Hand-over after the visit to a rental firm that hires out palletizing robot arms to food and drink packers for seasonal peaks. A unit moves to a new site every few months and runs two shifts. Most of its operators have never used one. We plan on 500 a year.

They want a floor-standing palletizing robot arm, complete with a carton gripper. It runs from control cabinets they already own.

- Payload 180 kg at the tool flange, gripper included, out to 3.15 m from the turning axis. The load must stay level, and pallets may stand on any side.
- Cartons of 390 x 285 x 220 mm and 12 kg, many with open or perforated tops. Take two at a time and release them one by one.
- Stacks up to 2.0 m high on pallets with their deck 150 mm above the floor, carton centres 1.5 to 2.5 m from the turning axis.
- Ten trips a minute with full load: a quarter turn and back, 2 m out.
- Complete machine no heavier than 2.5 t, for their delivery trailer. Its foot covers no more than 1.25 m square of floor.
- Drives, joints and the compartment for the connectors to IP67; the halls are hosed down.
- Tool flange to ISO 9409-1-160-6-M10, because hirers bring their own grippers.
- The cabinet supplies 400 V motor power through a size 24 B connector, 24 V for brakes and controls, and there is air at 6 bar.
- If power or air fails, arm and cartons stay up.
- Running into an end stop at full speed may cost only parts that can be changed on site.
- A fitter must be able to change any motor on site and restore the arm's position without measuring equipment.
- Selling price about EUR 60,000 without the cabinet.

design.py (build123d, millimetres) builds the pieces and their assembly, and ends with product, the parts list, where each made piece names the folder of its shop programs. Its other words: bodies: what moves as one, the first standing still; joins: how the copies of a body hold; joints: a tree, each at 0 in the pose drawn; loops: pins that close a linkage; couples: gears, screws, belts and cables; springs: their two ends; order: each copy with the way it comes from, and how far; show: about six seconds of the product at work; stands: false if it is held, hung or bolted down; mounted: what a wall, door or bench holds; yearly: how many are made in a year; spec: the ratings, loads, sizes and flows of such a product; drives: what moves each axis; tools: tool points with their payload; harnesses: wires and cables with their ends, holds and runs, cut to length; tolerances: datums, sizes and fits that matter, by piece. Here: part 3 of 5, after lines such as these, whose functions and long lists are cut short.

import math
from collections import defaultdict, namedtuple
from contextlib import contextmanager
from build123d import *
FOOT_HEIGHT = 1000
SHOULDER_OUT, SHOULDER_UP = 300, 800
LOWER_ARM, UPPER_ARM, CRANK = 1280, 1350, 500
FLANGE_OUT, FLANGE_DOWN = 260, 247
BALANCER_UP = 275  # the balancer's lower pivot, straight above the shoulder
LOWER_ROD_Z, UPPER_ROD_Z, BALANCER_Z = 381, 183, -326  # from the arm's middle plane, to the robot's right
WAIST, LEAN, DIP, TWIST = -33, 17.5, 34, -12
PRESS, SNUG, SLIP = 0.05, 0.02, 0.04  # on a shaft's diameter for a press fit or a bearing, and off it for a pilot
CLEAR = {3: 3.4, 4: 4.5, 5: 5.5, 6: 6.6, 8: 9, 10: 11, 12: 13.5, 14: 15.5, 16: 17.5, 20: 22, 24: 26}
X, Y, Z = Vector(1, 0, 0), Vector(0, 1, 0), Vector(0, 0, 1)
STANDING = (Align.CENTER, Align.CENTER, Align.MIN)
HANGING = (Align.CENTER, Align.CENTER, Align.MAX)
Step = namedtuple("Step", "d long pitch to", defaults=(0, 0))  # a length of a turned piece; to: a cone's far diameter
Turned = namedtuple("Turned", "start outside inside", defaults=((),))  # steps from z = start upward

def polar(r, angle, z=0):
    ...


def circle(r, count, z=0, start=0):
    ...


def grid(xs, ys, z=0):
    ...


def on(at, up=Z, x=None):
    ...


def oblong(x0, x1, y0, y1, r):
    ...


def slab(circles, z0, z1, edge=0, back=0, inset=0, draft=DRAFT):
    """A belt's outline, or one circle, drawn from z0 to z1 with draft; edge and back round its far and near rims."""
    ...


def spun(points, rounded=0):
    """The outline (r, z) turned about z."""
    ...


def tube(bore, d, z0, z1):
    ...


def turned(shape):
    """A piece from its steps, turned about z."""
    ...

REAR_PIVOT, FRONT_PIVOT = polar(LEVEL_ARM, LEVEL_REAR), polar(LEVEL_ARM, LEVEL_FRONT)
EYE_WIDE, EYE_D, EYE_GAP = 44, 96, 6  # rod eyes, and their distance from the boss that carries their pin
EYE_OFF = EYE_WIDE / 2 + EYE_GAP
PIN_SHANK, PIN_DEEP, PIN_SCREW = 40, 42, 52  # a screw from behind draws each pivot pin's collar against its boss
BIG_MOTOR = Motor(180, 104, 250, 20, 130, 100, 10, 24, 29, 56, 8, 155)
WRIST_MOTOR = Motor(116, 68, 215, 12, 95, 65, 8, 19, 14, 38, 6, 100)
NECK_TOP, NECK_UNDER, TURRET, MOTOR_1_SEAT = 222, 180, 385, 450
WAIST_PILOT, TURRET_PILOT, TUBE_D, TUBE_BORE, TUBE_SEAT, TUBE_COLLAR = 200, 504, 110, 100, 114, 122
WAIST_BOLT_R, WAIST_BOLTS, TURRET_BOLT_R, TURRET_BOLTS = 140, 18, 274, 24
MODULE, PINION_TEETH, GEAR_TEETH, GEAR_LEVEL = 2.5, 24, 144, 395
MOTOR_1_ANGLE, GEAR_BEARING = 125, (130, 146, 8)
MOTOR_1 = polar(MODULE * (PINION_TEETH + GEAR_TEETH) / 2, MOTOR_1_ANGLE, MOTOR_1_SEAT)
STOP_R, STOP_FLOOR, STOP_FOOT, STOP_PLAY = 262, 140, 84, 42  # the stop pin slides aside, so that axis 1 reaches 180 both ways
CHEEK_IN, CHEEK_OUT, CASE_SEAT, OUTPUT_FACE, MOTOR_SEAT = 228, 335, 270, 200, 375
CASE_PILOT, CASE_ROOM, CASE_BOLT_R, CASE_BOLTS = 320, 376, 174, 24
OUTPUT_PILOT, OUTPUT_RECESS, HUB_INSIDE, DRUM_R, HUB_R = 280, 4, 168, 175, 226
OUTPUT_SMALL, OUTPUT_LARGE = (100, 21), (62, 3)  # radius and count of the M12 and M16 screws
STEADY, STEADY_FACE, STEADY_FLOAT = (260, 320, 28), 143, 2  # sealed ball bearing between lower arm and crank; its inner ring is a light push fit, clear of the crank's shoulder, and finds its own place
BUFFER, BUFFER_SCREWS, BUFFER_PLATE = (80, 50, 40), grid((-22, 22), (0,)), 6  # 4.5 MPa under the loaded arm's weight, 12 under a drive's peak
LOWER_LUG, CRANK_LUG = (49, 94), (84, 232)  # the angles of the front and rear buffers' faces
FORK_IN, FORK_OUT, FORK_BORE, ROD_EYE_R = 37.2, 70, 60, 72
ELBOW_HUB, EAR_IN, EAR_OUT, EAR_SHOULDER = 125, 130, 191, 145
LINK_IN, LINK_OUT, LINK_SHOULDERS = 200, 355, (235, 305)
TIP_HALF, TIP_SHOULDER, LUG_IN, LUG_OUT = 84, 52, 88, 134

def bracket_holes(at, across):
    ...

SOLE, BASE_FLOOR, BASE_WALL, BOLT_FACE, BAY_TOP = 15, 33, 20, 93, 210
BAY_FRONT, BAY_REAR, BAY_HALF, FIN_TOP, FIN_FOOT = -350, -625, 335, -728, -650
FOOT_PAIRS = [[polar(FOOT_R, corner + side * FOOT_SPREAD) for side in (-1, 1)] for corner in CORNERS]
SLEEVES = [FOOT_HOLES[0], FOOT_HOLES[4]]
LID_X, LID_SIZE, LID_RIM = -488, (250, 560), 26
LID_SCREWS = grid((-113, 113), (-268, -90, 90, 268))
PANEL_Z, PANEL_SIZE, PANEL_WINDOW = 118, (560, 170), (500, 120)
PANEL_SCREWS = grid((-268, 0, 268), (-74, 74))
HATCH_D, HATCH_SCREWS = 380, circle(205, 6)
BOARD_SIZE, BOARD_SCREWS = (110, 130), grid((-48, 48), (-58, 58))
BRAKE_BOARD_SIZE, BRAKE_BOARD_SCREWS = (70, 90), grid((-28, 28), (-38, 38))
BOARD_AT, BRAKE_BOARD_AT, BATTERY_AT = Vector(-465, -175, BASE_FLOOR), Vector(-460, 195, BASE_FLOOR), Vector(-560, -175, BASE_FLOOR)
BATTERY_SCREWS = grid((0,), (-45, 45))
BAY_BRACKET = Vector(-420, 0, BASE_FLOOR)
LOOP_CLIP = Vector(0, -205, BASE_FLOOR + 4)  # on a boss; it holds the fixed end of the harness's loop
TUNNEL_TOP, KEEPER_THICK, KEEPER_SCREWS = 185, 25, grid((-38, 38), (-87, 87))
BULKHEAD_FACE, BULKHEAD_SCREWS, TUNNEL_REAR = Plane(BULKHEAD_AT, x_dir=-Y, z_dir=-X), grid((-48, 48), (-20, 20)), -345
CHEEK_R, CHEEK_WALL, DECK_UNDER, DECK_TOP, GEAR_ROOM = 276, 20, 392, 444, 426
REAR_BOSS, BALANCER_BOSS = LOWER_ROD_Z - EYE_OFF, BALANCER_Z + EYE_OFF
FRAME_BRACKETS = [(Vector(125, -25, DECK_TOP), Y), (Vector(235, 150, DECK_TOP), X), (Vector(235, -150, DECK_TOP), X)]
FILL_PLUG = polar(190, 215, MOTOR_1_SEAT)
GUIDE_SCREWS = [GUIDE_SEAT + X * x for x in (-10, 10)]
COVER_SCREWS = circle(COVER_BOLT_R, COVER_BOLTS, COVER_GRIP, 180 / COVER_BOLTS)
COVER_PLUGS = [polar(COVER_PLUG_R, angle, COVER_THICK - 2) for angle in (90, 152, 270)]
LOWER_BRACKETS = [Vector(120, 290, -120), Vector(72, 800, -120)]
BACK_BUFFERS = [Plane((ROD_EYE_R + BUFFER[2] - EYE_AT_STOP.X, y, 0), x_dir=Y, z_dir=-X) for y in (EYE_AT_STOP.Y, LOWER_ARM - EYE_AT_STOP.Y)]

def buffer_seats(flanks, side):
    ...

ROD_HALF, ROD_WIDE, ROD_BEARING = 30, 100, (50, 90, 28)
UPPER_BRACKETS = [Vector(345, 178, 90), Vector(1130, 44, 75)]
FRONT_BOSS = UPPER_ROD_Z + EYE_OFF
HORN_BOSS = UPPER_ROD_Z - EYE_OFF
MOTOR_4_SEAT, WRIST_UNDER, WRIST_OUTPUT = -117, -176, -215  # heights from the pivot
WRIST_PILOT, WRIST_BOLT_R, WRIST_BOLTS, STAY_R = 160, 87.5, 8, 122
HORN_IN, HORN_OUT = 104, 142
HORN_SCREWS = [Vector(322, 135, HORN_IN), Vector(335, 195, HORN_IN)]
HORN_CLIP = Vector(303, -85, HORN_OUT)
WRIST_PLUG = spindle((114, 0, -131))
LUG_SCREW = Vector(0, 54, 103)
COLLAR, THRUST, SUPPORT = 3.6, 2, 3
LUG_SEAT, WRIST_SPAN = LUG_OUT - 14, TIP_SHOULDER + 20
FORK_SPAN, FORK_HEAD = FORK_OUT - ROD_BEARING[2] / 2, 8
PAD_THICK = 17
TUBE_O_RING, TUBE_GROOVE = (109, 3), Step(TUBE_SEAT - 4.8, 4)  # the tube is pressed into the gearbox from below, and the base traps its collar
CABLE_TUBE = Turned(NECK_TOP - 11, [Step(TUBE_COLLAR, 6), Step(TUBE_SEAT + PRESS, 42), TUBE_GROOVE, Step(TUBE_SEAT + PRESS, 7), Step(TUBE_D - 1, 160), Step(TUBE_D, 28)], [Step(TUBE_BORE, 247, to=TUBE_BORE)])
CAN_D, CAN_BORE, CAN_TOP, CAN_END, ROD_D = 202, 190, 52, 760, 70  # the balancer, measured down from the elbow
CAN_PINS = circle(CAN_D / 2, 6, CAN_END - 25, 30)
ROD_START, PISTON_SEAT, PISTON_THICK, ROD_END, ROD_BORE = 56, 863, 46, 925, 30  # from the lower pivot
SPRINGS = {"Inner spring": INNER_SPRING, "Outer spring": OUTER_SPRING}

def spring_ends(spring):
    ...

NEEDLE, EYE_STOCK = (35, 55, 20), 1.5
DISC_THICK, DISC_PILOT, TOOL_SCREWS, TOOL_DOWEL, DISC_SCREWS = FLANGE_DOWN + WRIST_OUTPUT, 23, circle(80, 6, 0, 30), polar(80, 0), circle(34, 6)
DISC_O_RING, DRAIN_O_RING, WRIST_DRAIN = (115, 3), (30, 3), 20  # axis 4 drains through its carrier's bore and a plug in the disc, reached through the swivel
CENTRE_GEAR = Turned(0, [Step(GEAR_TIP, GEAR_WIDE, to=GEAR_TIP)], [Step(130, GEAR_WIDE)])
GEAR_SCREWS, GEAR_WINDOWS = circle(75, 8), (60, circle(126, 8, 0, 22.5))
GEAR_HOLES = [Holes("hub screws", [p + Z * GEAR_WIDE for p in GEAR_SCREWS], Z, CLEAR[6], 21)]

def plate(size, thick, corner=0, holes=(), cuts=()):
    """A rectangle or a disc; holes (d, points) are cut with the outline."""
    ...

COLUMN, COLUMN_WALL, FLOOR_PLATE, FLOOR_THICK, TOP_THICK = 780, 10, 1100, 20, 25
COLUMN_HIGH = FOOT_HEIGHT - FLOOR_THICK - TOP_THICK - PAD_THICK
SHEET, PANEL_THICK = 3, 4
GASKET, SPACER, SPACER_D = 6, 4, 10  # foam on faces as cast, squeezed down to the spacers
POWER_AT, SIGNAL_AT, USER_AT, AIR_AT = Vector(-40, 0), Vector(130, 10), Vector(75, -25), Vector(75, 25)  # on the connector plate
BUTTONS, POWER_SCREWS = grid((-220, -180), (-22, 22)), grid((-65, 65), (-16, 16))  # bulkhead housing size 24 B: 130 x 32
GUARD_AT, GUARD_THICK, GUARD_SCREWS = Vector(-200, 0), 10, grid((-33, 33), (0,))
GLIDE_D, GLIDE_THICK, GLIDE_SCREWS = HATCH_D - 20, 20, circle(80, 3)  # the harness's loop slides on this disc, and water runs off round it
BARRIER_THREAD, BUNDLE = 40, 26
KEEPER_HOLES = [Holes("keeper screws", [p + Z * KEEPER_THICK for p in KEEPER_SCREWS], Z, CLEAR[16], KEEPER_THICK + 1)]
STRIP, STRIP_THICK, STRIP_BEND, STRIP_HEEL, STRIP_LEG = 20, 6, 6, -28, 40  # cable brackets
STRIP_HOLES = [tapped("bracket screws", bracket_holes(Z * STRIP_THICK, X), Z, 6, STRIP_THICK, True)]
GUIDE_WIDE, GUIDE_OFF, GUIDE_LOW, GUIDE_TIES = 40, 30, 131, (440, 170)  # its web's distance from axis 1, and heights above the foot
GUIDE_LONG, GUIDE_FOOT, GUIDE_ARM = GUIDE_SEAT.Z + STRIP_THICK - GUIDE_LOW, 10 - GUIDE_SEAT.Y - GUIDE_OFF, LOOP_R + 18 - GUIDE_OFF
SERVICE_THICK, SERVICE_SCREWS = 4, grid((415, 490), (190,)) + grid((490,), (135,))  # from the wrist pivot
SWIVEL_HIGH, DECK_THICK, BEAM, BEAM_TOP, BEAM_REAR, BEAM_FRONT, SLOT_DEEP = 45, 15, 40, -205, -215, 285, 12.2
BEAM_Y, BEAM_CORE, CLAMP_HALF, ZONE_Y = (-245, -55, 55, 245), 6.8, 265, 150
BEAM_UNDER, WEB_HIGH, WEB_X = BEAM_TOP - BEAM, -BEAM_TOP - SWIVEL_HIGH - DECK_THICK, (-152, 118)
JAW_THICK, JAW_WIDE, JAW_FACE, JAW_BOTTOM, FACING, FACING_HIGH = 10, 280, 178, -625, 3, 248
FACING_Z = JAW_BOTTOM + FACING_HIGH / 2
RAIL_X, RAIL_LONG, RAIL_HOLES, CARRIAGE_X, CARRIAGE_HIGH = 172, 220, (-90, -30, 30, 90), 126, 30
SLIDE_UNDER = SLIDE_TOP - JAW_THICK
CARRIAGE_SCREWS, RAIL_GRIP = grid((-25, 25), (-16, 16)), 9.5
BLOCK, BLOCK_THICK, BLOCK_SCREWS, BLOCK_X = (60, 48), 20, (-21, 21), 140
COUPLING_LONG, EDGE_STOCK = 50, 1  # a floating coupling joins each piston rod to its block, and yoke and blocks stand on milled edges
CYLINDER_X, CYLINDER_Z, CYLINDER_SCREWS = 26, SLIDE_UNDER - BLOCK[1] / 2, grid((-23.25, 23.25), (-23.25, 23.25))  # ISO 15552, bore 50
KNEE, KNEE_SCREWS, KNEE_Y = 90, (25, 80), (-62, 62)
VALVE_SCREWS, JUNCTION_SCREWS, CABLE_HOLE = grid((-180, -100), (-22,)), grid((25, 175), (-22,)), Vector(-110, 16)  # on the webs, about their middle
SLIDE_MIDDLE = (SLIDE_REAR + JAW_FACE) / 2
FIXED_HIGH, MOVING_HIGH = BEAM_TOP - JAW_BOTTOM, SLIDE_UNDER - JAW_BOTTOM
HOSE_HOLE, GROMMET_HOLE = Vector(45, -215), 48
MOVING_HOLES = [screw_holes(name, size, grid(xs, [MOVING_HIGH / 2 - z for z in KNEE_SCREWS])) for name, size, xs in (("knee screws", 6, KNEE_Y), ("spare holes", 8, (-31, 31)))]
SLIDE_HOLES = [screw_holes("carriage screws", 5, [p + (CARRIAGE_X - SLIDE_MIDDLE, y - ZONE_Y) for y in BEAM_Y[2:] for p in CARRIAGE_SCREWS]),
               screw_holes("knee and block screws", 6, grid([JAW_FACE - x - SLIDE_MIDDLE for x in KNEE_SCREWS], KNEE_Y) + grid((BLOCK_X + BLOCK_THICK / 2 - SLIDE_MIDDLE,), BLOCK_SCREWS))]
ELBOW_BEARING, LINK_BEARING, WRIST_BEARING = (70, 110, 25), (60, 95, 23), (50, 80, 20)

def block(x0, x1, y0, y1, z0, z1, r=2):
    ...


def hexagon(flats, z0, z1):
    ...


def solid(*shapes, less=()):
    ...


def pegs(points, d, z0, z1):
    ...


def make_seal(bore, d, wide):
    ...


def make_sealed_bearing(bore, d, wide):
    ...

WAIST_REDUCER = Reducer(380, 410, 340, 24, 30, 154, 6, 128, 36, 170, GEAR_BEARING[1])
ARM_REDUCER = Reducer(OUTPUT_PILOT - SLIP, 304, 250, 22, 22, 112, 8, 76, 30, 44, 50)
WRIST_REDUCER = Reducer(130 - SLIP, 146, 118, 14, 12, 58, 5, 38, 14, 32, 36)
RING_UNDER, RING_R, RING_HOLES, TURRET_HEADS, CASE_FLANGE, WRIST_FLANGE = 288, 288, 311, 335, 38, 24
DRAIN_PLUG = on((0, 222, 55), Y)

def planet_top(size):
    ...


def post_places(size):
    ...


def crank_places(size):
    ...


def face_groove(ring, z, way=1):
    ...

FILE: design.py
def make_carrier(size, holes):
    """The output: two flanges and the three posts between them."""
    lower, upper = size.flange + size.bearing, size.long - size.bearing
    with BuildPart() as carrier:
        add(spun([(0, 0), (size.output / 2 - 1, 0), (size.output / 2, 1), (size.output / 2, size.flange), (size.seat / 2, size.flange), (size.seat / 2, lower), (0, lower)]))
        add([*pegs(post_places(size), 1.4 * size.crank, lower, upper), tube(size.bore, size.seat, upper, size.long)])
        add(pegs(crank_places(size), size.crank + 0.1, lower - size.bearing / 4, size.long), mode=Mode.SUBTRACT)
        for points, d, deep in holes:
            add(pegs(points, d, 0, deep), mode=Mode.SUBTRACT)
        if size == WAIST_REDUCER:
            add(tube(0, WAIST_PILOT - SLIP, -5, 0))
            add(tube(0, TUBE_SEAT, -5, lower), mode=Mode.SUBTRACT)
        if size == WRIST_REDUCER:
            add(tube(0, WRIST_DRAIN, 0, lower), mode=Mode.SUBTRACT)
    return carrier.part


def make_cycloid_set(size):
    """Two discs on three crankshafts with their planet gears."""
    lower, upper = size.flange + size.bearing, size.long - size.bearing
    middle, d = (lower + upper) / 2, size.ring - 0.4 * size.bearing - 1
    with BuildPart() as gears:
        add(pegs(crank_places(size), size.crank, lower - size.bearing / 4, size.long + 3))
        add([tube(min(size.bore, 130), d, lower + 0.5, middle - 0.5), tube(min(size.bore, 130), d, middle + 0.5, upper - 0.5)])
        add(pegs(post_places(size), 1.4 * size.crank + 5, lower, upper), mode=Mode.SUBTRACT)
        add(pegs(crank_places(size), 2 * size.crank_r - size.pinion - 1, size.long + 2, planet_top(size)))
    return gears.part


def make_main_bearing(size):
    return make_sealed_bearing(size.seat + 0.1, size.ring, size.bearing)


def make_main_seal(size):
    return make_seal(size.output - 0.14 * (size.ring - size.output), size.ring, size.flange - size.lip - 2)  # the lip as it stands free


def make_waist_input():
    r, seat = WAIST_REDUCER.pinion / 2, GEAR_LEVEL - NECK_TOP
    sleeve = spun([(57, 146), (65, 146), (65, 154), (67, 154), (67, 156), (r, 156), (r, seat), (65 - SLIP / 2, seat), (65 - SLIP / 2, seat + 36), (57, seat + 36)])
    return solid(sleeve, less=[pegs(GEAR_SCREWS, 6, seat - 14, seat)])


def make_input_gear(size, motor):
    """Keyed on the motor's shaft; z as on the motor."""
    bottom = -motor.reach - 1
    return solid(tube(motor.key + 1, size.pinion, bottom - motor.key, -motor.shoulder),
                 less=[tube(0, motor.shaft, bottom, 0), block(0, motor.shaft / 2 + 3.3, -motor.key / 2, motor.key / 2, bottom, 0, 0.1)])


# ---------------------------------------------------------------- bought: servo motors, z from the flange to the lid. Inside
MOTOR_LID, TERMINAL_ROOM, GLAND_HOLE = 6, 44, 32
POWER_CABLES, SIGNAL_CABLE, GLAND_WAYS = {BIG_MOTOR: 12.5, WRIST_MOTOR: 8.2}, 5.4, (-5.5, 8)  # diameters, and where the two pass the gland's insert


def motor_levels(motor):
    """The end of the stator's room, the brake's seat, the terminal room's floor, the cable's level and the lid's seat."""
    lid = motor.long - MOTOR_LID
    return lid - TERMINAL_ROOM - 48, lid - TERMINAL_ROOM - 32, lid - TERMINAL_ROOM, lid - 19, lid


def motor_bearing(motor):
    return (30, 62, 16) if motor == BIG_MOTOR else (25, 47, 12)


def motor_seal(motor):
    """In front of the bearing, its lip toward the gearbox's oil"""
    journal = motor_bearing(motor)[0]
    return journal, journal + 10, 5


def motor_o_ring(motor):
    return motor.pilot + 6, 2.5


def lid_screws(motor):
    return [polar((motor.stator / 2 + motor.corner) / 2 - 2, angle + 22) for angle in (0, 90, 180, 270)]


def motor_outline(motor, z0, z1):
    half = motor.square / 2
    flutes = [slab([(p.X, p.Y, motor.bolt + 0.5), (1.4 * p.X, 1.4 * p.Y, 2.6 * motor.bolt)], z0, z1, draft=0) for p in circle(motor.bolt_r, 4, 0, 45)]
    return solid(block(-half, half, -half, half, z0, z1) & tube(0, 2 * motor.corner, z0, z1), less=[flutes])


def make_motor_housing(motor):
    room, brake, floor, cable, lid = motor_levels(motor)
    half, (_, seat, wide), seal = motor.square / 2, motor_bearing(motor), motor_seal(motor)[1]
    with BuildPart() as housing:
        add(block(-half, half, -half, half, 0, motor.flange, motor.flange))
        add(motor_outline(motor, motor.flange, floor - 1.5))
        add(motor_outline(motor._replace(square=motor.square - 2, corner=motor.corner - 1), floor - 1.5, floor))  # seam under the terminal cover
        add(motor_outline(motor, floor, lid))
        with PolarLocations(half, 4), Locations((0, -0.4 * motor.corner, motor.flange), (0, 0.4 * motor.corner, motor.flange)):  # grooves set off the corner ribs
            Box(3, 4, floor - 1.5 - motor.flange, align=STANDING, mode=Mode.SUBTRACT)
        add(tube(0, motor.pilot - SLIP, -4, 0))
        if motor == WRIST_MOTOR:
            add(on((-half, 0, lid - 30), -X, Y) * slab(oblong(-24, 24, -28, 28, 7), -3, 16, 4))  # the winding's terminal hood
        add(spun([(0, -4), (seal / 2, -4), (seal / 2, 2), (seat / 2, 2), (seat / 2, 2 + wide), (motor.stator / 2, 2 + wide), (motor.stator / 2, room), (seat / 2, room),
                  (seat / 2, brake), (motor.stator / 2, brake), (motor.stator / 2, lid), (0, lid)]), mode=Mode.SUBTRACT)
        add(block(-27, 27, motor.stator / 2 - 22, motor.stator / 2 + 1, cable - 9, cable + 11))  # carries the two sockets
        add([*pegs(circle(motor.bolt_r, 4, 0, 45), CLEAR[motor.bolt], 0, motor.flange), *pegs(lid_screws(motor), 4, lid - 12, lid),
             face_groove(motor_o_ring(motor), 0), on((0, -half, cable), Y) * tube(0, GLAND_HOLE, 0, 25)], mode=Mode.SUBTRACT)
    return housing.part


def make_motor_lid(motor):
    with BuildPart() as lid:
        add(motor_outline(motor, 0, MOTOR_LID))
        chamfer(lid.faces().sort_by(Axis.Z)[-1].edges(), 1.5)
        add(tube(0, 0.6 * motor.square, MOTOR_LID - 1, MOTOR_LID), mode=Mode.SUBTRACT)
        add(pegs(lid_screws(motor), CLEAR[4], 0, MOTOR_LID), mode=Mode.SUBTRACT)
    return lid.part


def make_stator(motor):
    r, low, high = motor.stator / 2, 22, motor_levels(motor)[0] - 4
    return spun([(0.66 * r, low), (0.92 * r, low), (0.92 * r, low + 14), (r, low + 14), (r, high - 14), (0.92 * r, high - 14), (0.92 * r, high), (0.66 * r, high),
                 (0.66 * r, high - 14), (0.6 * r, high - 14), (0.6 * r, low + 14), (0.66 * r, low + 14)])


def make_rotor(motor):
    room, _, floor, _, _ = motor_levels(motor)
    journal, _, wide = motor_bearing(motor)
    steps = [Step(motor.shaft, motor.reach - motor.shoulder), Step(journal, motor.shoulder + 2 + wide), Step(journal + 6, 34 - wide), Step(0.6 * motor.stator - 1.6, room - 54),
             Step(journal + 6, 18), Step(journal, floor - room), Step(12, 11)]
    key = Plane.YZ * slab([(0, 5 - motor.reach, motor.key / 2), (0, -6 - motor.shoulder, motor.key / 2)], 6, motor.shaft / 2 + 3, draft=0)
    return solid(turned(Turned(-motor.reach, steps)), key, less=[tube(0, motor.key, -motor.reach, 22 - motor.reach)])


def make_brake(motor):
    r, bore = 0.42 * motor.stator, motor_bearing(motor)[0] / 2 + 0.1
    return spun([(bore + 3, 0), (r, 0), (r, 20), (r - 8, 20), (r - 8, 26), (r, 26), (r, 32), (bore + 3, 32), (bore + 3, 26), (bore, 26), (bore, 20), (bore + 3, 20)])


def make_resolver():
    return spun([(18, 0), (26, 0), (26, 12), (6.1, 12), (6.1, 1), (18, 1)])


# ---------------------------------------------------------------- bought: electric and air fittings
def make_gland(motor):
    """A split gland: it closes round the two cables once their plugs are through, and seals on each jacket. One solid"""
    ways = [Pos(x, 0) * tube(0, d, -8, 23) for x, d in zip(GLAND_WAYS, (POWER_CABLES[motor], SIGNAL_CABLE))]
    return solid(tube(0, GLAND_HOLE, -8, 0), hexagon(36, 0, 5), spun([(0, 5), (17.5, 5), (17.5, 18), (14.5, 23), (0, 23)]), less=ways)


def make_barrier_gland():
    """It comes on the harness: resin fills it between the wires, and a ring under its hexagon seals on the plate. One solid"""
    return solid(tube(0, BARRIER_THREAD, -12, 0), hexagon(46, 0, 6), spun([(0, 6), (22, 6), (22, 28), (18, 34), (0, 34)]), less=[tube(0, BUNDLE, -12, 34)])


HOOD_SCREWS = grid((-66, 66), (0,))


def make_power_socket():
    return solid(block(-70, 70, -22, 22, 0, 5, 4), block(-60, 60, -21, 21, 5, 28, 5), block(-73, 73, -8, 8, 0, 28, 6), block(-55, 55, -17, 17, -14, 0),
                 less=[pegs(POWER_SCREWS, CLEAR[4], 0, 5), pegs(HOOD_SCREWS, 6, 14, 28)])


def make_power_hood():
    return solid(slab(oblong(-60, 60, -21.5, 21.5, 6), 0, 66, 5), block(-73, 73, -8, 8, 0, 10, 6), on((0, -18, 40), -Y) * solid(hexagon(36, 0, 16), tube(0, 32, 0, 30)),
                 less=[pegs(HOOD_SCREWS, CLEAR[6], 0, 10)])


def make_round_socket():
    return solid(tube(0, 20, -14, 0), hexagon(27, 0, 5), tube(0, 23, 5, 22))


def make_round_plug():
    return spun([(11.5, -12), (14, -12), (14, 14), (12.5, 16), (12.5, 40), (8, 52), (0, 52), (0, 0), (11.5, 0)])


def make_bulkhead_union():
    return solid(tube(0, 20, -20, 0), hexagon(24, 0, 6), tube(0, 19, 6, 18), less=[tube(0, 8, -20, 18)])


def make_push_button():
    return spun([(0, -26), (8, -26), (8, 0), (9, 0), (9, 2), (6, 2), (6, 3.5), (0, 3.5)])


def make_grommet():
    r = GROMMET_HOLE / 2
    return spun([(r - 3, -2), (r + 3, -2), (r + 3, 0), (r, 0), (r, DECK_THICK), (r + 3, DECK_THICK), (r + 3, DECK_THICK + 2), (r - 3, DECK_THICK + 2), (r - 4, DECK_THICK), (r - 4, 0)])


def make_tube_grommet():
    """z from the tube's end."""
    inner, outer = TUBE_BORE / 2 + 0.2, TUBE_D / 2
    return spun([(inner - 2, -16), (inner, -14), (inner, 0), (outer, 0), (outer - 1, 3), (inner - 1, 3), (inner - 3, 0), (inner - 3, -16)])


def make_standoff():
    return solid(hexagon(7, 0, 12), tube(0, 4, -8, 0), less=[tube(0, 4, 3, 12)])


def make_battery():
    return solid(block(-18, 18, -35, 35, 0, 64, 16), block(-8, 8, -52, 52, 0, 2, 6), less=[pegs(BATTERY_SCREWS, CLEAR[4], 0, 2)])


def make_board(size, screws):
    return plate(size, 1.6, holes=[(4.3, screws)])


CLIP_LOOPS = [(Vector(0, -21, 13), 21.2), (Vector(0, -40, 7.5), 10)]  # for the conduit and the hose


def make_twin_clip():
    return solid(block(-7.5, 7.5, -42, 8, 0, 2, 1), *(on(at, X) * tube(0, d + 4.4, -7.5, 7.5) for at, d in CLIP_LOOPS),
                 less=[[on(at, X) * tube(0, d, -8, 8) for at, d in CLIP_LOOPS], tube(0, CLEAR[6], 0, 2)])


CLIP_EYE = Vector(0, 28, BUNDLE / 2 + 2)


def make_loop_clip():
    return solid(block(-7.5, 7.5, -8, CLIP_EYE.Y, 0, 2, 1), on(CLIP_EYE, X) * tube(0, BUNDLE + 6, -9, 9), less=[on(CLIP_EYE, X) * tube(0, BUNDLE, -9, 9), tube(0, CLEAR[6], 0, 2)])


SERVICE_Z = HORN_IN + 26
SERVICE_PORTS = [(Vector(x, y, SERVICE_Z), way, d) for x, y, way, d in ((414, 108, -Y, 23), (526, 118, -Y, 23), (448, -9, -Y, 18), (514, 18, X, 18))]  # cable in and out, air in and out
STATOR_PORTS, ROTOR_PORTS = (126, -13, (-22, -4)), (116, -35, (242, 262))  # radius, height, and the angles of air and cable


def make_service_box():
    """From the wrist pivot."""
    spouts = [on(at, way) * tube(0, d, -22, 0) for at, way, d in SERVICE_PORTS]
    return solid(slab(oblong(398, 508, 118, 208, 8), HORN_IN, HORN_IN + 52, 4), slab(oblong(432, 502, 3, 130, 8), HORN_IN, HORN_IN + 48, 4), block(500, 542, 138, 172, SERVICE_Z - 15, SERVICE_Z + 15, 10),
                 spouts, less=[pegs(SERVICE_SCREWS, 6, HORN_IN, HORN_IN + 15)])


def swivel_ports(r, z, angles):
    return [on(polar(r, angle, z), polar(1, angle)) * tube(0, 16, -16, 0) for angle in angles]


def make_swivel_rotor():
    body = spun([(30, 6), (50 - SLIP / 2, 6), (50 - SLIP / 2, 0), (95, 0), (95, -25), (104, -25), (104, -SWIVEL_HIGH), (50, -SWIVEL_HIGH), (50, -SWIVEL_HIGH - 6), (30, -SWIVEL_HIGH - 6)])
    pin = tube(0, 10 - SLIP, 0, 9) & slab([(4, 0, 0), (0, 7, 0), (-4, 0, 0), (0, -7, 0)], 0, 9, draft=0)  # a diamond pin: the pilot centres, and the pin only sets the angle
    return solid(body, Pos(TOOL_DOWEL) * pin, swivel_ports(*ROTOR_PORTS), less=[pegs(TOOL_SCREWS, CLEAR[10], -SWIVEL_HIGH, 0)])


def make_swivel_stator():
    return solid(tube(0, 226, -24.5, -2), block(-STAY_R - 14, -100, -14, 14, -14, -2, 4), swivel_ports(*STATOR_PORTS),
                 less=[tube(0, 190.1, -25, 0), pegs([-X * STAY_R], CLEAR[6], -14, 0)])


CYLINDER_LONG, CYLINDER_PORTS, SWITCH_AT = 206, (-16, -190), on((0, 31, -143), Y, X)


def switch_slot():
    return solid(block(-1.5, 1.5, -15, 15, -2, 0, 0.5), block(-3, 3, -15, 15, -4.5, -2, 0.5))


def make_cylinder_body():
    """z from the front face along the rod; the ports face y."""
    caps = [block(-32.5, 32.5, -32.5, 32.5, z, z + 33, 6) for z in (-33, -CYLINDER_LONG)]
    return solid(block(-31, 31, -31, 31, -CYLINDER_LONG, 0, 9), caps, tube(0, 40, -CYLINDER_LONG - 4, 26.8),
                 less=[SWITCH_AT * switch_slot(), tube(0, 50, -173, -33), tube(0, 20.1, -33, 27), pegs(CYLINDER_SCREWS, 8, -18, 0), [on((0, 32.5, z), -Y) * tube(0, 13.16, 0, 10) for z in CYLINDER_PORTS]])


def make_cylinder_rod():
    return turned(Turned(-173, [Step(49.9, 40), Step(20, 170), Step(16, 32, 1.5)]))


def make_rod_coupling():
    body = spun([(0, 12), (19, 12), (20.5, 14), (20.5, 38), (18, 41), (0, 41)])
    return solid(hexagon(27, 0, 12), body, hexagon(22, COUPLING_LONG - 7, COUPLING_LONG), tube(0, 16, 41, COUPLING_LONG + BLOCK_THICK), less=[tube(0, 16, 0, 18)])


def make_push_in_fitting():
    return solid(tube(0, 13.16, -7, 0), hexagon(16, 0, 8), tube(0, 14, 8, 18.5), less=[tube(0, 6, -7, 18.5)])


def make_cylinder_switch():
    return solid(block(-3, 3, -15, 15, 0, 5, 1), switch_slot())

def make_rail():
    holes = grid(RAIL_HOLES, (0,))
    waist = [block(-RAIL_LONG, RAIL_LONG, side * 10 - 2, side * 10 + 2, 7, 13, 0.1) for side in (1, -1)]
    return solid(block(-RAIL_LONG / 2, RAIL_LONG / 2, -10, 10, 0, 18, 0.5), less=[waist, pegs(holes, 6, 0, 18), pegs(holes, 9.5, RAIL_GRIP, 18)])


def make_carriage():
    way = [block(-50, 50, -half, half, low, high) for half, low, high in ((8.05, 0, 14), (10.05, 12.95, 18.05), (10.05, 0, 7.05))]
    return solid(block(-45, 45, -22, 22, 4, CARRIAGE_HIGH), less=[*way, pegs(CARRIAGE_SCREWS, 5, CARRIAGE_HIGH - 8, CARRIAGE_HIGH)])


def make_slot_nut():
    """z from the beam's face into its slot."""
    return solid(block(-11, 11, -6.75, 6.75, 4.5, 10.5, 0.5), block(-11, 11, -3.9, 3.9, 3.3, 4.5, 0.5), less=[tube(0, 5, 0, 12)])


def make_beam_cap():
    return solid(slab(oblong(-20, 20, -20, 20, 4), 0, 4, 1, draft=0), tube(0, BEAM_CORE + PRESS, -10, 0))


VALVE_PORTS, REGULATOR_PORT = grid((-74,), (-36, -14), 45) + grid((-74,), (-36, -14), 95), Vector(-238, 7, 84)


def make_valve_terminal():
    """On the rear web, about its middle: a manifold with two valves, a pressure switch and a filter regulator."""
    regulator = on((-238, 0, 45), Y) * spun([(0, -66), (12, -66), (19, -56), (19, -10), (23, -10), (23, 24), (15, 24), (15, 56), (0, 56)], 1.5)
    return solid(block(-218, -90, -46, -4, 0, 120), [block(x - 11, x + 11, -4, 26, 8, 130) for x in (-150, -118)], block(-218, -184, -4, 22, 28, 62), regulator,
                 [on(at, -X) * tube(0, 15, 0, 17) for at in VALVE_PORTS], on(REGULATOR_PORT, -Z) * tube(0, 16, 0, 22),
                 less=[pegs(VALVE_SCREWS, 6, 0, 14)])


JUNCTION_PORTS = grid((1,), (-52, -32, -12, 8), 26)


def make_junction_box():
    """On the front web, about its middle."""
    return solid(slab(oblong(5, 195, -66, 22, 6), 0, 42, draft=0), slab(oblong(4, 196, -67, 23, 7), 42, 56, 3), [on(at, X) * tube(0, 12, 0, 6) for at in JUNCTION_PORTS],
                 less=[pegs(JUNCTION_SCREWS, 6, 0, 14)])


CARTON = (JAW_FACE - BEAM_REAR - 2 * FACING, 284, 220)


def make_carton():
    with BuildPart() as carton:
        Box(*CARTON, align=HANGING)
        fillet(carton.edges(), 4)
    return carton.part


# ---------------------------------------------------------------- layout: every copy in the order of assembly
# Lock nuts, the elbow shafts and all screws of drives, joints and clamp go in with medium thread locker, and each gearbox's output face
# gets flange sealant round its screws, which no join names
PLACES, BODIES, JOINS, ORDER = defaultdict(list), defaultdict(list), [], [[]]


def xyz(v):
    return [round(c, 6) for c in v]


def point(frame, at=(0, 0, 0)):
    return (frame * Pos(at)).position


def aim(frame, way):
    return point(frame, way) - frame.position


def link_at(at, angle=0):
    return Pos(at) * Rot(90, 0, 0) * Rot(0, 0, -angle)


def place(piece, body, at):
    PLACES[piece].append(at)
    BODIES[body].append(f"{piece}-{len(PLACES[piece])}")
    return BODIES[body][-1]


def put(names, *moves):
    """A step of the order; the moves lead from the place outward."""
    way = {"path": [xyz(move) for move in moves]} if len(moves) > 1 else {"from": xyz(moves[0].normalized()), "travel": round(moves[0].length)} if moves else {}
    ORDER[-1].append({"put": names, **(way if ORDER[-1] else {})})


def fit(piece, body, places, *moves, to=(), how="press", then=()):
    """Places copies and joins each to those named. Their way out is moves in their own coordinates, then more in the product's."""
    steps = defaultdict(list)
    for at in places if isinstance(places, list) else [places]:
        steps[tuple(tuple(xyz(aim(at, move))) for move in moves)].append(place(piece, body, at))
    for ways, names in steps.items():
        put(names, *map(Vector, ways), *then)
        JOINS.extend([name, other, how] for name in names for other in to)
    return [name for names in steps.values() for name in names]


@contextmanager
def aside(name, *moves):
    ORDER.append([])
    yield
    steps = ORDER.pop()
    ORDER[-1].append({"group": name, "steps": steps})
    put([f"@{name}"], *moves)


def screws(size, body, frame, points, up=Z, kind="Cap screw", then=()):
    return fit(f"{kind} {size}", body, [frame * on(p, up) for p in points], Z * (int(size.split("x")[1]) + 2), then=then)


def lift(points, z):
    return [p + Z * z for p in points]


def bearing(name, at, way, outer, inner):
    """Both rings go in together; outer and inner are (body, the copy that the ring is pressed into or onto)."""
    rings = [place(f"{name} {ring} ring", body, at) for ring, (body, _) in (("outer", outer), ("inner", inner))]
    JOINS.extend([ring, seat, "press"] for ring, (_, seat) in zip(rings, (outer, inner)) if seat)
    put(rings, aim(at, way))


def pivot_pins(body, casting, *bosses, then=()):
    fit("Pivot pin", body, list(bosses), Z * 50, to=[casting])
    for boss in bosses:
        screws("M8x25", body, boss, [-Z * PIN_SCREW], -Z, "Countersunk screw", then=[aim(boss, -Z * 55), *then])


FLIP = Rot(180, 0, 0)
SIDES = {1: Location(), -1: Rot(0, 180, 0)}
FLOOR = Rot(0, 0, -WAIST)
AXIS_1 = Pos(0, 0, FOOT_HEIGHT)
BASE = AXIS_1 * FLOOR
SHOULDER = Vector(SHOULDER_OUT, 0, FOOT_HEIGHT + SHOULDER_UP)
FRAME, LOWER, CRANK_AT = link_at(SHOULDER), link_at(SHOULDER, LEAN), link_at(SHOULDER, DIP)
ELBOW = point(LOWER, Y * LOWER_ARM)
UPPER, LINK = link_at(ELBOW, DIP), link_at(ELBOW)
WRIST = link_at(point(UPPER, X * UPPER_ARM))
AXIS_4 = Pos(WRIST.position + X * FLANGE_OUT)
STATOR = AXIS_4 * Pos(0, 0, -FLANGE_DOWN)
TOOL = STATOR * Rot(0, 0, TWIST)
PARALLEL = link_at(point(CRANK_AT, -X * CRANK), LEAN)
BALANCER_TOP, BALANCER_LOW = point(LINK, Z * BALANCER_Z), point(FRAME, (0, BALANCER_UP, BALANCER_Z))
BALANCER_PIN = FRAME * Pos(0, BALANCER_UP, BALANCER_BOSS) * FLIP
CAN, PLUNGER = on(BALANCER_TOP, BALANCER_LOW - BALANCER_TOP, Y), on(BALANCER_LOW, BALANCER_TOP - BALANCER_LOW, Y)
PANEL = BASE * on((BAY_REAR - SPACER, 0, PANEL_Z), -X, -Y)
LID = BASE * Pos(LID_X, 0, BAY_TOP)
BULKHEAD = BASE * BULKHEAD_FACE.offset(SPACER).location
GUIDE = AXIS_1 * on((0, -GUIDE_OFF, GUIDE_LOW), -Y, Z)
MOTORS = {1: AXIS_1 * Pos(MOTOR_1) * Rot(0, 0, 90), 2: FRAME * SIDES[-1] * Pos(0, 0, MOTOR_SEAT), 3: FRAME * Pos(0, 0, MOTOR_SEAT), 4: AXIS_4 * Pos(0, 0, MOTOR_4_SEAT) * Rot(0, 0, 180)}
WEBS = [TOOL * on((x - DECK_THICK / 2, 0, BEAM_TOP + WEB_HIGH / 2), X, Y) for x in WEB_X]
CYLINDERS = [TOOL * on((CYLINDER_X, y, CYLINDER_Z), X, Z * y) for y in (-ZONE_Y, ZONE_Y)]
BRACKETS = [BASE * on(BAY_BRACKET, Z, -Y), *(AXIS_1 * on(at, Z, across) for at, across in FRAME_BRACKETS)]
ARM_BRACKETS = [*(LOWER * on(at, Z, X) for at in LOWER_BRACKETS), *(UPPER * on(at, -Z, Y) for at in UPPER_BRACKETS)]


def build_pedestal():
    floor = fit("Floor plate", "base", FLOOR)
    quarters, walls = [FLOOR * Rot(0, 0, angle) for angle in (0, 90, 180, 270)], []
    for side in quarters:  # MAG fillet welds
        walls += fit("Pedestal wall", "base", side * on((COLUMN / 2 - COLUMN_WALL, COLUMN_WALL / 2, FLOOR_THICK + COLUMN_HIGH / 2), X, Y), Z * 100, to=floor + walls[-1:], how="weld")
    JOINS.append([walls[0], walls[-1], "weld"])
    for side, wall in zip(quarters, walls):
        fit("Pedestal rib", "base", [side * on((COLUMN / 2, y + COLUMN_WALL / 2, FLOOR_THICK), -Y, X) for y in (-270, 270)], X * 60, to=[*floor, wall], how="weld")
    top = fit("Pedestal top", "base", FLOOR * Pos(0, 0, FLOOR_THICK + COLUMN_HIGH), Z * 100, to=walls, how="weld")
    pads = fit("Foot pad", "base", [BASE * on((a + b) / 2 - Z * PAD_THICK, Z, b - a) for a, b in FOOT_PAIRS], Z * 50, to=top, how="weld")
    for at, pad in zip(SLEEVES, pads[::2]):
        fit("Guide sleeve", "base", BASE * Pos(at), Z * 40, to=[pad])


def build_reducer(name, size, at, case, output):
    parts = [place(f"{name} reducer case", case, at), place(f"{name} reducer carrier", output[0], output[1]), place(f"{name} reducer cycloid set", *output),
             *(place(f"{name} reducer main bearing", case, at * Pos(0, 0, z)) for z in (size.flange, size.long - size.bearing)), place(f"{name} reducer seal", case, at * Pos(0, 0, size.lip))]
    if size == WAIST_REDUCER:
        parts += [place("Waist reducer input bearing", "base", at * Pos(0, 0, size.long - GEAR_BEARING[2])), place("Waist reducer input gear", "centre gear", at * GEAR_PHASE)]
    put(parts)


def build_motor(axis, body):
    name, motor = ("Wrist motor", WRIST_MOTOR) if axis == 4 else ("Motor", BIG_MOTOR)
    at, rotor, (room, brake, floor, _, _) = MOTORS[axis], f"rotor {axis}", motor_levels(motor)
    with aside(f"motor {axis}", aim(at, Z * 120)):
        put([place(f"{name} housing", body, at), place(f"{name} stator", body, at), place(f"{name} rotor", rotor, at), *(place(f"{name} bearing", body, at * Pos(0, 0, z)) for z in (2, room)),
             place(f"{name} brake", body, at * Pos(0, 0, brake)), place(f"{name} resolver", body, at * Pos(0, 0, floor)), place(f"{name} seal", body, at * Pos(0, 0, 1) * FLIP)])
        fit(f"{name} O-ring", body, at * Pos(0, 0, 1), -Z * 70)
        end = -motor.reach - 1
        if axis == 1:
            fit("Pinion", rotor, at * Pos(0, 0, end), -Z * 40)
            fit("Pinion washer", rotor, at * Pos(0, 0, end) * FLIP, Z * 10)
            screws("M8x20", rotor, at, [Z * (end - SUPPORT)], -Z)
        else:
            fit(f"{'Wrist' if axis == 4 else 'Arm'} reducer input gear", rotor, at, -Z * 40)
            screws(f"M{motor.key}x25", rotor, at, [Z * (end - motor.key)], -Z)
    screws("M8x25" if axis == 4 else "M10x35", body, at, circle(motor.bolt_r, 4, motor.flange, 45))


TOOTH = 360 / PINION_TEETH
GEAR_PHASE = Rot(0, 0, MOTOR_1_ANGLE - (TOOTH / 2 - (MOTOR_1_ANGLE + 180) % TOOTH) * PINION_TEETH / GEAR_TEETH)


def build_waist():
    fit("Base", "base", BASE)
    keeper = BASE * Pos(-STOP_R, 0, TUNNEL_TOP)
    fit("Stop pin", "stop pin", BASE * Pos(-STOP_R, 0, STOP_FLOOR), Z * 60)
    fit("Stop keeper", "base", keeper, Z * 110)
    screws("M16x50", "base", keeper, KEEPER_HOLES[0].points)
    with aside("turret", Z * 100):
        build_reducer("Waist", WAIST_REDUCER, AXIS_1 * Pos(0, 0, NECK_TOP), "frame", ("base", BASE * Pos(0, 0, NECK_TOP)))
        gear = AXIS_1 * Pos(0, 0, GEAR_LEVEL) * GEAR_PHASE
        fit("Centre gear", "centre gear", gear, Z * 40)
        screws("M6x30", "centre gear", gear, GEAR_HOLES[0].points)
        fit("Gear spacer", "centre gear", gear * Pos(0, 0, CENTRE_GEAR.outside[0].long), Z * 30)
        fit("Waist reducer input bearing", "frame", AXIS_1 * Pos(0, 0, GEAR_ROOM - 2), Z * 30, to=["Frame-1"])
        with aside("cable tube", -Z * 260):
            fit("Cable tube", "base", BASE, to=["Waist reducer carrier-1"])
            fit("Tube O-ring", "base", BASE * Pos(0, 0, CABLE_TUBE.start + sum(step.long for step in CABLE_TUBE.outside[:2]) + TUBE_GROOVE.long / 2), Z * 210)
        fit("Drain plug", "frame", AXIS_1 * Pos(0, 0, NECK_TOP) * DRAIN_PLUG, Z * 90)
        fit("Waist O-ring", "frame", AXIS_1 * Pos(0, 0, TURRET - 1.2), Z * 90)
        fit("Frame", "frame", FRAME, Y * 100)
        screws("M12x70", "frame", AXIS_1, circle(TURRET_BOLT_R, TURRET_BOLTS, TURRET_HEADS, 7.5), -Z)
        fit("Tube seal", "frame", AXIS_1 * Pos(0, 0, MOTOR_1_SEAT - 2) * FLIP, -Z * 30, to=["Frame-1"])
    fit("Tube grommet", "base", BASE * Pos(0, 0, CABLE_TUBE.start + CABLE_TUBE.inside[0].long), Z * 30, to=["Cable tube-1"])
    screws("M16x70", "base", BASE, circle(WAIST_BOLT_R, WAIST_BOLTS, NECK_UNDER), -Z)
    fit("Harness guide", "frame", GUIDE, X * 3, -Z * (GUIDE_OFF + GUIDE_FOOT / 2), -X * 500)
    screws("M6x16", "frame", AXIS_1, lift(GUIDE_SCREWS, STRIP_THICK))
    build_motor(1, "frame")
    pivot_pins("frame", "Frame-1", BALANCER_PIN)
    fit("Oil plug", "frame", AXIS_1 * Pos(FILL_PLUG), Z * 20)  # each gearbox is filled before its top plug goes in; the oil is no piece


def build_arm_reducer(side, output):
    cheek = FRAME * (FLIP if side < 0 else Location())
    with aside(f"reducer of the {output[0]}", aim(cheek, Z * 160)):
        build_reducer("Arm", ARM_REDUCER, cheek * Pos(0, 0, OUTPUT_FACE), "frame", (output[0], output[1] * Pos(0, 0, OUTPUT_FACE)))
        fit("Arm reducer O-ring", "frame", cheek * Pos(0, 0, CASE_SEAT + 0.8), -Z * 80)
    screws("M12x60", "frame", cheek, circle(CASE_BOLT_R, CASE_BOLTS, CASE_SEAT + CASE_FLANGE))


def bolt_hub(body, hub):
    for size, ring in (("M12x50", OUTPUT_SMALL), ("M16x60", OUTPUT_LARGE)):  # through the opening between the lower arm's hubs
        screws(size, body, hub, circle(*ring, HUB_INSIDE), -Z, then=[aim(hub, -Z * 130), aim(LOWER, -Y * 60), aim(LOWER, X * 600)])


def build_shoulder():
    left, right = ("lower arm", LOWER * FLIP), ("crank", CRANK_AT)
    build_arm_reducer(-1, left)
    with aside("lower arm and crank", aim(FRAME, Z * 5), aim(FRAME, polar(600, 50))):
        fit("Lower arm", "lower arm", LOWER)
        for at, hole in zip(ARM_BRACKETS, LOWER_BRACKETS):
            fit("Arm bracket", "lower arm", at, Vector(72 - hole.X, 0, 70), -Y * (hole.Y + 300))
            screws("M6x20", "lower arm", at, bracket_holes(-Z * 14, X), -Z, "Button screw")
        bearing("Crank bearing", LOWER * Pos(0, 0, STEADY_FACE - STEADY[2]), Z * 60, ("lower arm", "Lower arm-1"), ("crank", "Crank-1"))
        ORDER[-1][-1]["put"] += [place("Crank bearing seal", "lower arm", LOWER * Pos(0, 0, STEADY_FACE - z)) for z in (3, STEADY[2] - 1)]
        fit("Crank", "crank", CRANK_AT, Z * 50)
        for body, arm, seats in (("lower arm", LOWER, buffer_seats(LOWER_LUG, -1) + BACK_BUFFERS), ("crank", CRANK_AT, buffer_seats(CRANK_LUG, 1))):
            for seat in seats:
                fit("Buffer", body, arm * seat.location, Z * 10)
                screws("M6x16", body, arm * seat.location, lift(BUFFER_SCREWS, BUFFER_PLATE), then=[aim(arm, seat.z_dir * BUFFER[2])])
        for body, hub in (left, right):
            fit("Hub O-ring", body, hub * Pos(0, 0, OUTPUT_FACE - 1.2), Z * 30)
    bolt_hub(*left)
    build_arm_reducer(1, right)
    bolt_hub(*right)
    for axis, side in ((2, -1), (3, 1)):
        cover = FRAME * SIDES[side] * Pos(0, 0, CHEEK_OUT)
        with aside(f"cover {axis}", aim(cover, Z * 60)):
            fit("Gearbox cover", "frame", cover)
            fit("Cover O-ring", "frame", cover * Pos(0, 0, 1.2), -Z * 20)
        screws("M8x35", "frame", cover, COVER_SCREWS)
        fit("Oil plug", "frame", [cover * Pos(p) for p in COVER_PLUGS[:2]], Z * 20)
        fit("Drain coupling", "frame", cover * Pos(COVER_PLUGS[2]), Z * 20)
        build_motor(axis, "frame")


def build_elbow():
    with aside("upper arm", aim(LOWER, Y * 400)):
        fit("Upper arm", "upper arm", UPPER)
        for at, moves in zip(ARM_BRACKETS[2:], ((Z * 40, -Y * 320, -X * 330), (Z * 25, Vector(-24, 92, 0), -X * 150))):
            fit("Arm bracket", "upper arm", at, *moves)
            screws("M6x20", "upper arm", at, bracket_holes(-Z * 12, X), -Z, "Button screw")
    for side, piece in ((1, "Link shaft"), (-1, "Balancer shaft")):
        hub = UPPER * SIDES[side]
        fit("Elbow inner seal", "lower arm", hub * Pos(0, 0, EAR_IN + 1), Z * 70, to=["Lower arm-1"])
        shaft, = fit(piece, "upper arm", hub, Z * 130)
        bearing("Elbow bearing", hub * Pos(0, 0, EAR_SHOULDER), Z * 220, ("lower arm", "Lower arm-1"), ("upper arm", shaft))
        ring = hub * Pos(0, 0, EAR_SHOULDER + ELBOW_BEARING[2])
        fit("Elbow ring", "upper arm", ring, Z * 190)
        fit("Elbow outer seal", "lower arm", ring * Pos(0, 0, 14) * FLIP, -Z * 190, to=["Lower arm-1"])
        fit("Lock nut KM13", "upper arm", ring * Pos(0, 0, 14), Z * 180)


def build_parallel_rod():
    forks = [("crank", "Crank-1", CRANK_AT * Pos(-CRANK, 0)), ("upper arm", "Upper arm-1", UPPER * Pos(-CRANK, 0))]
    with aside("parallel rod", aim(CRANK_AT, -X * 200)):
        fit("Parallel rod", "parallel rod", PARALLEL)
        for k, (body, _, at) in enumerate(forks, 1):
            bearing("Rod bearing", at * Pos(0, 0, -ROD_BEARING[2] / 2), Z * 60, ("parallel rod", "Parallel rod-1"), (body, f"Fork pin-{k}"))
            fit("Fork thrust washer", "parallel rod", [at, at * FLIP], Z * 20, to=["Parallel rod-1"])
    for body, fork, at in forks:
        fit("Fork pin", body, at, Z * 150, to=[fork])
        fit("Fork sleeve", body, at * FLIP, Z * 70)
        fit("Fork cover", body, at * FLIP * Pos(0, 0, FORK_OUT), Z * 20)
        screws("M8x25", body, at * FLIP, [Z * (FORK_OUT + FORK_HEAD)], kind="Countersunk screw")


def build_wrist():
    for side in (1, -1):
        hub = WRIST * SIDES[side]
        bearing("Wrist bearing", hub * Pos(0, 0, TIP_SHOULDER), Z * 50, ("upper arm", "Upper arm-1"), ("wrist", None))
        fit("Wrist seal", "upper arm", hub * Pos(0, 0, TIP_HALF - 1) * FLIP, -Z * 20, to=["Upper arm-1"])
    with aside("wrist", aim(UPPER, X * 200)):
        fit("Wrist housing", "wrist", WRIST)
        pivot_pins("wrist", "Wrist housing-1", WRIST * Pos(FRONT_PIVOT + Z * HORN_BOSS))
        with aside("wrist reducer", -Z * 60):
            build_reducer("Wrist", WRIST_REDUCER, AXIS_4 * Pos(0, 0, WRIST_OUTPUT), "wrist", ("tool", TOOL * Pos(0, 0, DISC_THICK)))
            fit("Wrist reducer O-ring", "wrist", AXIS_4 * Pos(0, 0, WRIST_UNDER + 8), Z * 30)
        screws("M8x40", "wrist", AXIS_4, circle(WRIST_BOLT_R, WRIST_BOLTS, WRIST_UNDER - WRIST_FLANGE, 22.5), -Z)
        build_motor(4, "wrist")
        fit("Wrist oil plug", "wrist", WRIST * on(WRIST_PLUG, X), Z * 15)
        with aside("turning disc", -Z * 40):
            fit("Turning disc", "tool", TOOL)
            for ring in ("Disc O-ring", "Drain O-ring"):
                fit(ring, "tool", TOOL * Pos(0, 0, DISC_THICK - 1.2), Z * 20)
            fit("Wrist oil plug", "tool", TOOL * Pos(0, 0, DISC_PILOT) * FLIP, Z * 35)
        screws("M14x25", "tool", TOOL, lift(DISC_SCREWS, DISC_PILOT), -Z)
    fit("Wrist shaft", "wrist", WRIST, Z * 280, to=["Wrist housing-1"])
    screws("M8x20", "wrist", WRIST, [Vector(0, FORK_BORE / 2 + 20, LUG_SCREW.Z)], Y, "Set screw", then=[Z * 10])
    fit("Wrist sleeve", "wrist", WRIST * FLIP, Z * 70)
    fit("Lock nut KM9", "wrist", WRIST * FLIP * Pos(0, 0, LUG_SEAT), Z * 30)
    fit("Wrist cap", "wrist", [WRIST * side * Pos(0, 0, LUG_SEAT) for side in SIDES.values()], Z * 20, to=["Wrist housing-1"])


Pivot = namedtuple("Pivot", "body boss")


def eye_place(pivot, toward):
    """Over the pivot's pin, the stub pointing toward the rod's other end."""
    middle = point(pivot.boss, Z * EYE_OFF)
    return on(middle, aim(pivot.boss, Z), toward - middle)


def weld_eye(body, pivot, toward, to):
    return fit("Rod eye", body, eye_place(pivot, toward), -X * 60, to=to, how="weld")[0]


def line_eyes(body, eyes, pivots):
    for eye, pivot in zip(eyes, pivots):
        fit("Eye seal", body, pivot.boss * Pos(0, 0, EYE_GAP + 2), -Z * 15, to=[eye])
        bearing("Needle bearing", pivot.boss * Pos(0, 0, EYE_OFF - NEEDLE[2] / 2), Z * 40, (body, eye), (pivot.body, None))


def thrust_washers(*pivots):
    for pivot in pivots:
        fit("Eye thrust washer", pivot.body, pivot.boss * Pos(0, 0, COLLAR), Z * 55)


def close_eyes(body, eyes, pivots):
    for eye, pivot in zip(eyes, pivots):
        washer = pivot.boss * Pos(0, 0, EYE_OFF + NEEDLE[2] / 2)
        fit("Support washer", pivot.body, washer, Z * 20)
        fit("Lock nut KM6", pivot.body, washer * Pos(0, 0, SUPPORT), Z * 20)
        fit("Eye cap", body, washer * Pos(0, 0, 5), Z * 15, to=[eye])


def build_levelling_rod(body, pivots):
    ends = [point(pivot.boss, Z * EYE_OFF) for pivot in pivots]
    with aside(body, aim(FRAME, Z * 70)):
        middle = fit(f"{body.capitalize()} tube", body, on(ends[0], ends[1] - ends[0]))
        eyes = [weld_eye(body, pivot, other, middle) for pivot, other in zip(pivots, ends[::-1])]
        line_eyes(body, eyes, pivots)
    return body, eyes, pivots


def build_linkage():
    """The upper rod's two pins face each other, so the link goes on after that rod."""
    lower = [Pivot("frame", FRAME * Pos(REAR_PIVOT + Z * REAR_BOSS)), Pivot("link", LINK * Pos(REAR_PIVOT + Z * REAR_BOSS))]
    upper = [Pivot("link", LINK * Pos(FRONT_PIVOT + Z * FRONT_BOSS) * FLIP), Pivot("wrist", WRIST * Pos(FRONT_PIVOT + Z * HORN_BOSS))]
    thrust_washers(upper[1])
    upper_rod = build_levelling_rod("upper rod", upper)
    fit("Link ring", "upper arm", UPPER * Pos(0, 0, LINK_SHOULDERS[0] - LINK_BEARING[2] - 15), Z * 160)
    with aside("link", aim(LINK, Z * 170)):
        fit("Link", "link", LINK)
        bearing("Link bearing", LINK * Pos(0, 0, LINK_SHOULDERS[0]) * FLIP, Z * 50, ("link", "Link-1"), ("upper arm", None))
        fit("Link seal", "link", LINK * Pos(0, 0, LINK_IN), -Z * 20, to=["Link-1"])
        pivot_pins("link", "Link-1", lower[1].boss, upper[0].boss)
        thrust_washers(upper[0], lower[1])
    bearing("Link bearing", LINK * Pos(0, 0, LINK_SHOULDERS[1]), Z * 60, ("link", "Link-1"), ("upper arm", None))
    fit("Lock nut KM11", "upper arm", UPPER * Pos(0, 0, LINK_SHOULDERS[1] + LINK_BEARING[2]), Z * 40)
    fit("Link cap", "link", LINK * Pos(0, 0, LINK_OUT - 10), Z * 20, to=["Link-1"])
    close_eyes(*upper_rod)
    pivot_pins("frame", "Frame-1", lower[0].boss, then=[aim(FRAME, -Z * 30), -X * 300])
    thrust_washers(lower[0])
    close_eyes(*build_levelling_rod("lower rod", lower))


def build_balancer():
    """A press closes the spring pack, and a jack draws the eyes apart to hang it; the order shows both at their fitted length"""
    top = Pivot("upper arm", UPPER * FLIP * Pos(0, 0, -BALANCER_BOSS))
    low = Pivot("frame", BALANCER_PIN)
    thrust_washers(top, low)
    with aside("balancer", aim(top.boss, Z * 80)):
        with aside("spring pack"):
            fit("Piston rod", "balancer rod", PLUNGER)
            ends = [("balancer rod", fit("Balancer eye", "balancer rod", eye_place(low, BALANCER_TOP), -X * 60), [low])]
            with aside("balancer foot", aim(PLUNGER, Z * 700)):
                fit("Balancer foot", "balancer", CAN)
                fit("Rod bush", "balancer", CAN * Pos(0, 0, CAN_END - 44), -Z * 70, to=["Balancer foot-1"])
            for name, spring in SPRINGS.items():
                fit(name, "balancer", CAN * Pos(0, 0, spring_ends(spring)[0]), -Z * 660)
            fit("Piston", "balancer rod", PLUNGER, Z * 70)
            fit("Piston ring", "balancer rod", PLUNGER, Z * 40, to=["Piston-1"])
            fit("Piston washer", "balancer rod", PLUNGER * Pos(0, 0, PISTON_SEAT + PISTON_THICK), Z * 30)
            fit("Lock nut KM12", "balancer rod", PLUNGER * Pos(0, 0, PISTON_SEAT + PISTON_THICK + SUPPORT), Z * 20)
        with aside("balancer can", aim(CAN, -Z * 700)):
            head = fit("Balancer head", "balancer", CAN)
            ends.append(("balancer", [weld_eye("balancer", top, BALANCER_LOW, head)], [top]))
            fit("Balancer tube", "balancer", CAN, Z * 60, to=head, how="weld")
        fit("Cross pin", "balancer", [CAN * on(p, Vector(-p.X, -p.Y)) for p in CAN_PINS], -Z * 30, to=["Balancer foot-1", "Balancer tube-1"])
        for end in ends:
            line_eyes(*end)
    for end in ends:
        close_eyes(*end)


def lay_gasket(piece, at, holes):
    fit(piece, "base", at, Z * 30)
    fit("Gasket spacer", "base", [at * Pos(p) for p in holes], Z * 10)


def build_electrics():
    lay_gasket("Bulkhead gasket", BULKHEAD * Pos(0, 0, -SPACER), BULKHEAD_SCREWS)
    with aside("bulkhead", aim(BULKHEAD, Z * 60), Z * 200):
        fit("Bulkhead plate", "base", BULKHEAD)
        fit("Barrier gland", "base", BULKHEAD * FLIP, Z * 20)
        fit("Gland nut", "base", BULKHEAD * Pos(0, 0, PANEL_THICK), Z * 20)
    screws("M6x20", "base", BULKHEAD, lift(BULKHEAD_SCREWS, PANEL_THICK), kind="Button screw")
    fit("Loop clip", "base", BASE * Pos(LOOP_CLIP), Y * 70, -Z * 80)
    screws("M6x16", "base", BASE, [LOOP_CLIP + Z * 2], kind="Button screw", then=[Z * 35, aim(BASE, Y * 70), -Z * 110])
    for at, body in zip(BRACKETS, ("base", "frame", "frame", "frame")):
        out = [Z * 260] if body == "base" else [Y * -at.position.Y / 2, Z * 15, X * 400]
        fit("Cable bracket", body, at, Z * 5, then=out)
        screws("M6x12", body, at, STRIP_HOLES[0].points, then=out)
    for board, at, holes in (("Measurement board", BASE * Pos(BOARD_AT), BOARD_SCREWS), ("Brake release board", BASE * Pos(BRAKE_BOARD_AT), BRAKE_BOARD_SCREWS)):
        fit("Standoff", "base", [at * Pos(p) for p in holes], Z * 12)
        fit(board, "base", at * Pos(0, 0, 12), Z * 200)
        screws("M4x8", "base", at, lift(holes, 13.6))
    fit("Battery", "base", BASE * Pos(BATTERY_AT), Z * 200)
    screws("M4x10", "base", BASE * Pos(BATTERY_AT), lift(BATTERY_SCREWS, 2))
    face = PANEL * Pos(0, 0, PANEL_THICK)
    lay_gasket("Connector gasket", PANEL * Pos(0, 0, -SPACER), PANEL_SCREWS)
    with aside("connector plate", aim(PANEL, Z * 150)):
        fit("Connector plate", "base", PANEL)
        fit("Power socket", "base", face * Pos(POWER_AT), Z * 30)
        screws("M4x10", "base", face * Pos(POWER_AT), lift(POWER_SCREWS, 5))
        for piece, nut, points in (("Round socket", "Socket nut", (SIGNAL_AT, USER_AT)), ("Bulkhead union", "Socket nut", (AIR_AT,)), ("Brake button", "Button nut", BUTTONS)):
            fit(piece, "base", [face * Pos(p) for p in points], Z * 35)
            fit(nut, "base", [PANEL * Pos(p) * FLIP for p in points], Z * 30)
        fit("Button guard", "base", face * Pos(GUARD_AT), Z * 20)
        screws("M6x16", "base", face * Pos(GUARD_AT), lift(GUARD_SCREWS, GUARD_THICK), kind="Button screw")
    screws("M6x16", "base", face, PANEL_SCREWS, kind="Button screw")
    with aside("service box", aim(WRIST, -Z * 5), aim(WRIST, X * 150)):
        fit("Service bracket", "wrist", WRIST * Pos(0, 0, HORN_IN - SERVICE_THICK))
        fit("Service box", "wrist", WRIST, Z * 30)
        screws("M6x16", "wrist", WRIST, lift(SERVICE_SCREWS, HORN_IN - SERVICE_THICK), -Z, "Button screw")
    screws("M8x16", "wrist", WRIST, lift(HORN_SCREWS, -SERVICE_THICK), -Z)
    fit("Twin clip", "wrist", WRIST * Pos(HORN_CLIP) * Rot(0, 0, 52), Z * 20)
    screws("M6x12", "wrist", WRIST, [HORN_CLIP + Z * 2])


def close_covers():
    for axis, at in MOTORS.items():
        name, motor, body = ("Wrist motor", WRIST_MOTOR, "wrist") if axis == 4 else ("Motor", BIG_MOTOR, "frame")
        fit(f"{name} gland", body, at * on((0, -motor.square / 2, motor_levels(motor)[3]), -Y, X), Z * 20)
        fit(f"{name} lid", body, at * Pos(0, 0, motor.long - MOTOR_LID), Z * 20)
        screws("M4x16", body, at, lift(lid_screws(motor), motor.long))
    with aside("bottom plate", -Z * 50):
        fit("Bottom plate", "base", BASE * Pos(0, 0, SOLE) * FLIP)
        fit("Glide disc", "base", BASE * Pos(0, 0, SOLE), Z * 20)
        screws("M6x20", "base", BASE, lift(GLIDE_SCREWS, SOLE - SHEET), -Z, "Button screw")
    screws("M6x16", "base", BASE, lift(HATCH_SCREWS, SOLE - SHEET), -Z, "Button screw")
    lay_gasket("Lid gasket", LID, LID_SCREWS)
    fit("Bay lid", "base", LID * Pos(0, 0, SPACER), Z * 30)
    screws("M6x16", "base", LID, lift(LID_SCREWS, SPACER + SHEET), kind="Button screw")


def build_jaw(body, y):
    slide = TOOL * Pos(SLIDE_MIDDLE, y, SLIDE_UNDER)
    with aside(f"{body} slide", aim(TOOL, X * (COUPLING_LONG + 30)), -Z * 40):
        fit("Jaw slide", body, slide)
        fit("Jaw knee", body, [TOOL * on((JAW_FACE, y + side + DECK_THICK / 2, SLIDE_UNDER), -Y, -X) for side in KNEE_Y], Y * 20)
        fit("Rod block", body, TOOL * on((BLOCK_X, y, CYLINDER_Z), X, Y), -Y * 20)
        screws("M6x20", body, slide, SLIDE_HOLES[1].points)
    screws("M5x16", body, slide, lift(SLIDE_HOLES[0].points, -JAW_THICK), -Z)
    jaw = TOOL * on((JAW_FACE, y, JAW_BOTTOM + MOVING_HIGH / 2), X, Y)
    with aside(body, aim(jaw, Z * 120)):
        fit("Jaw facing", body, TOOL * on((JAW_FACE, y, FACING_Z), -X, Y), Z * 20, to=fit("Moving jaw", body, jaw), how="glue")
    screws("M6x20", body, jaw, MOVING_HOLES[0].points)
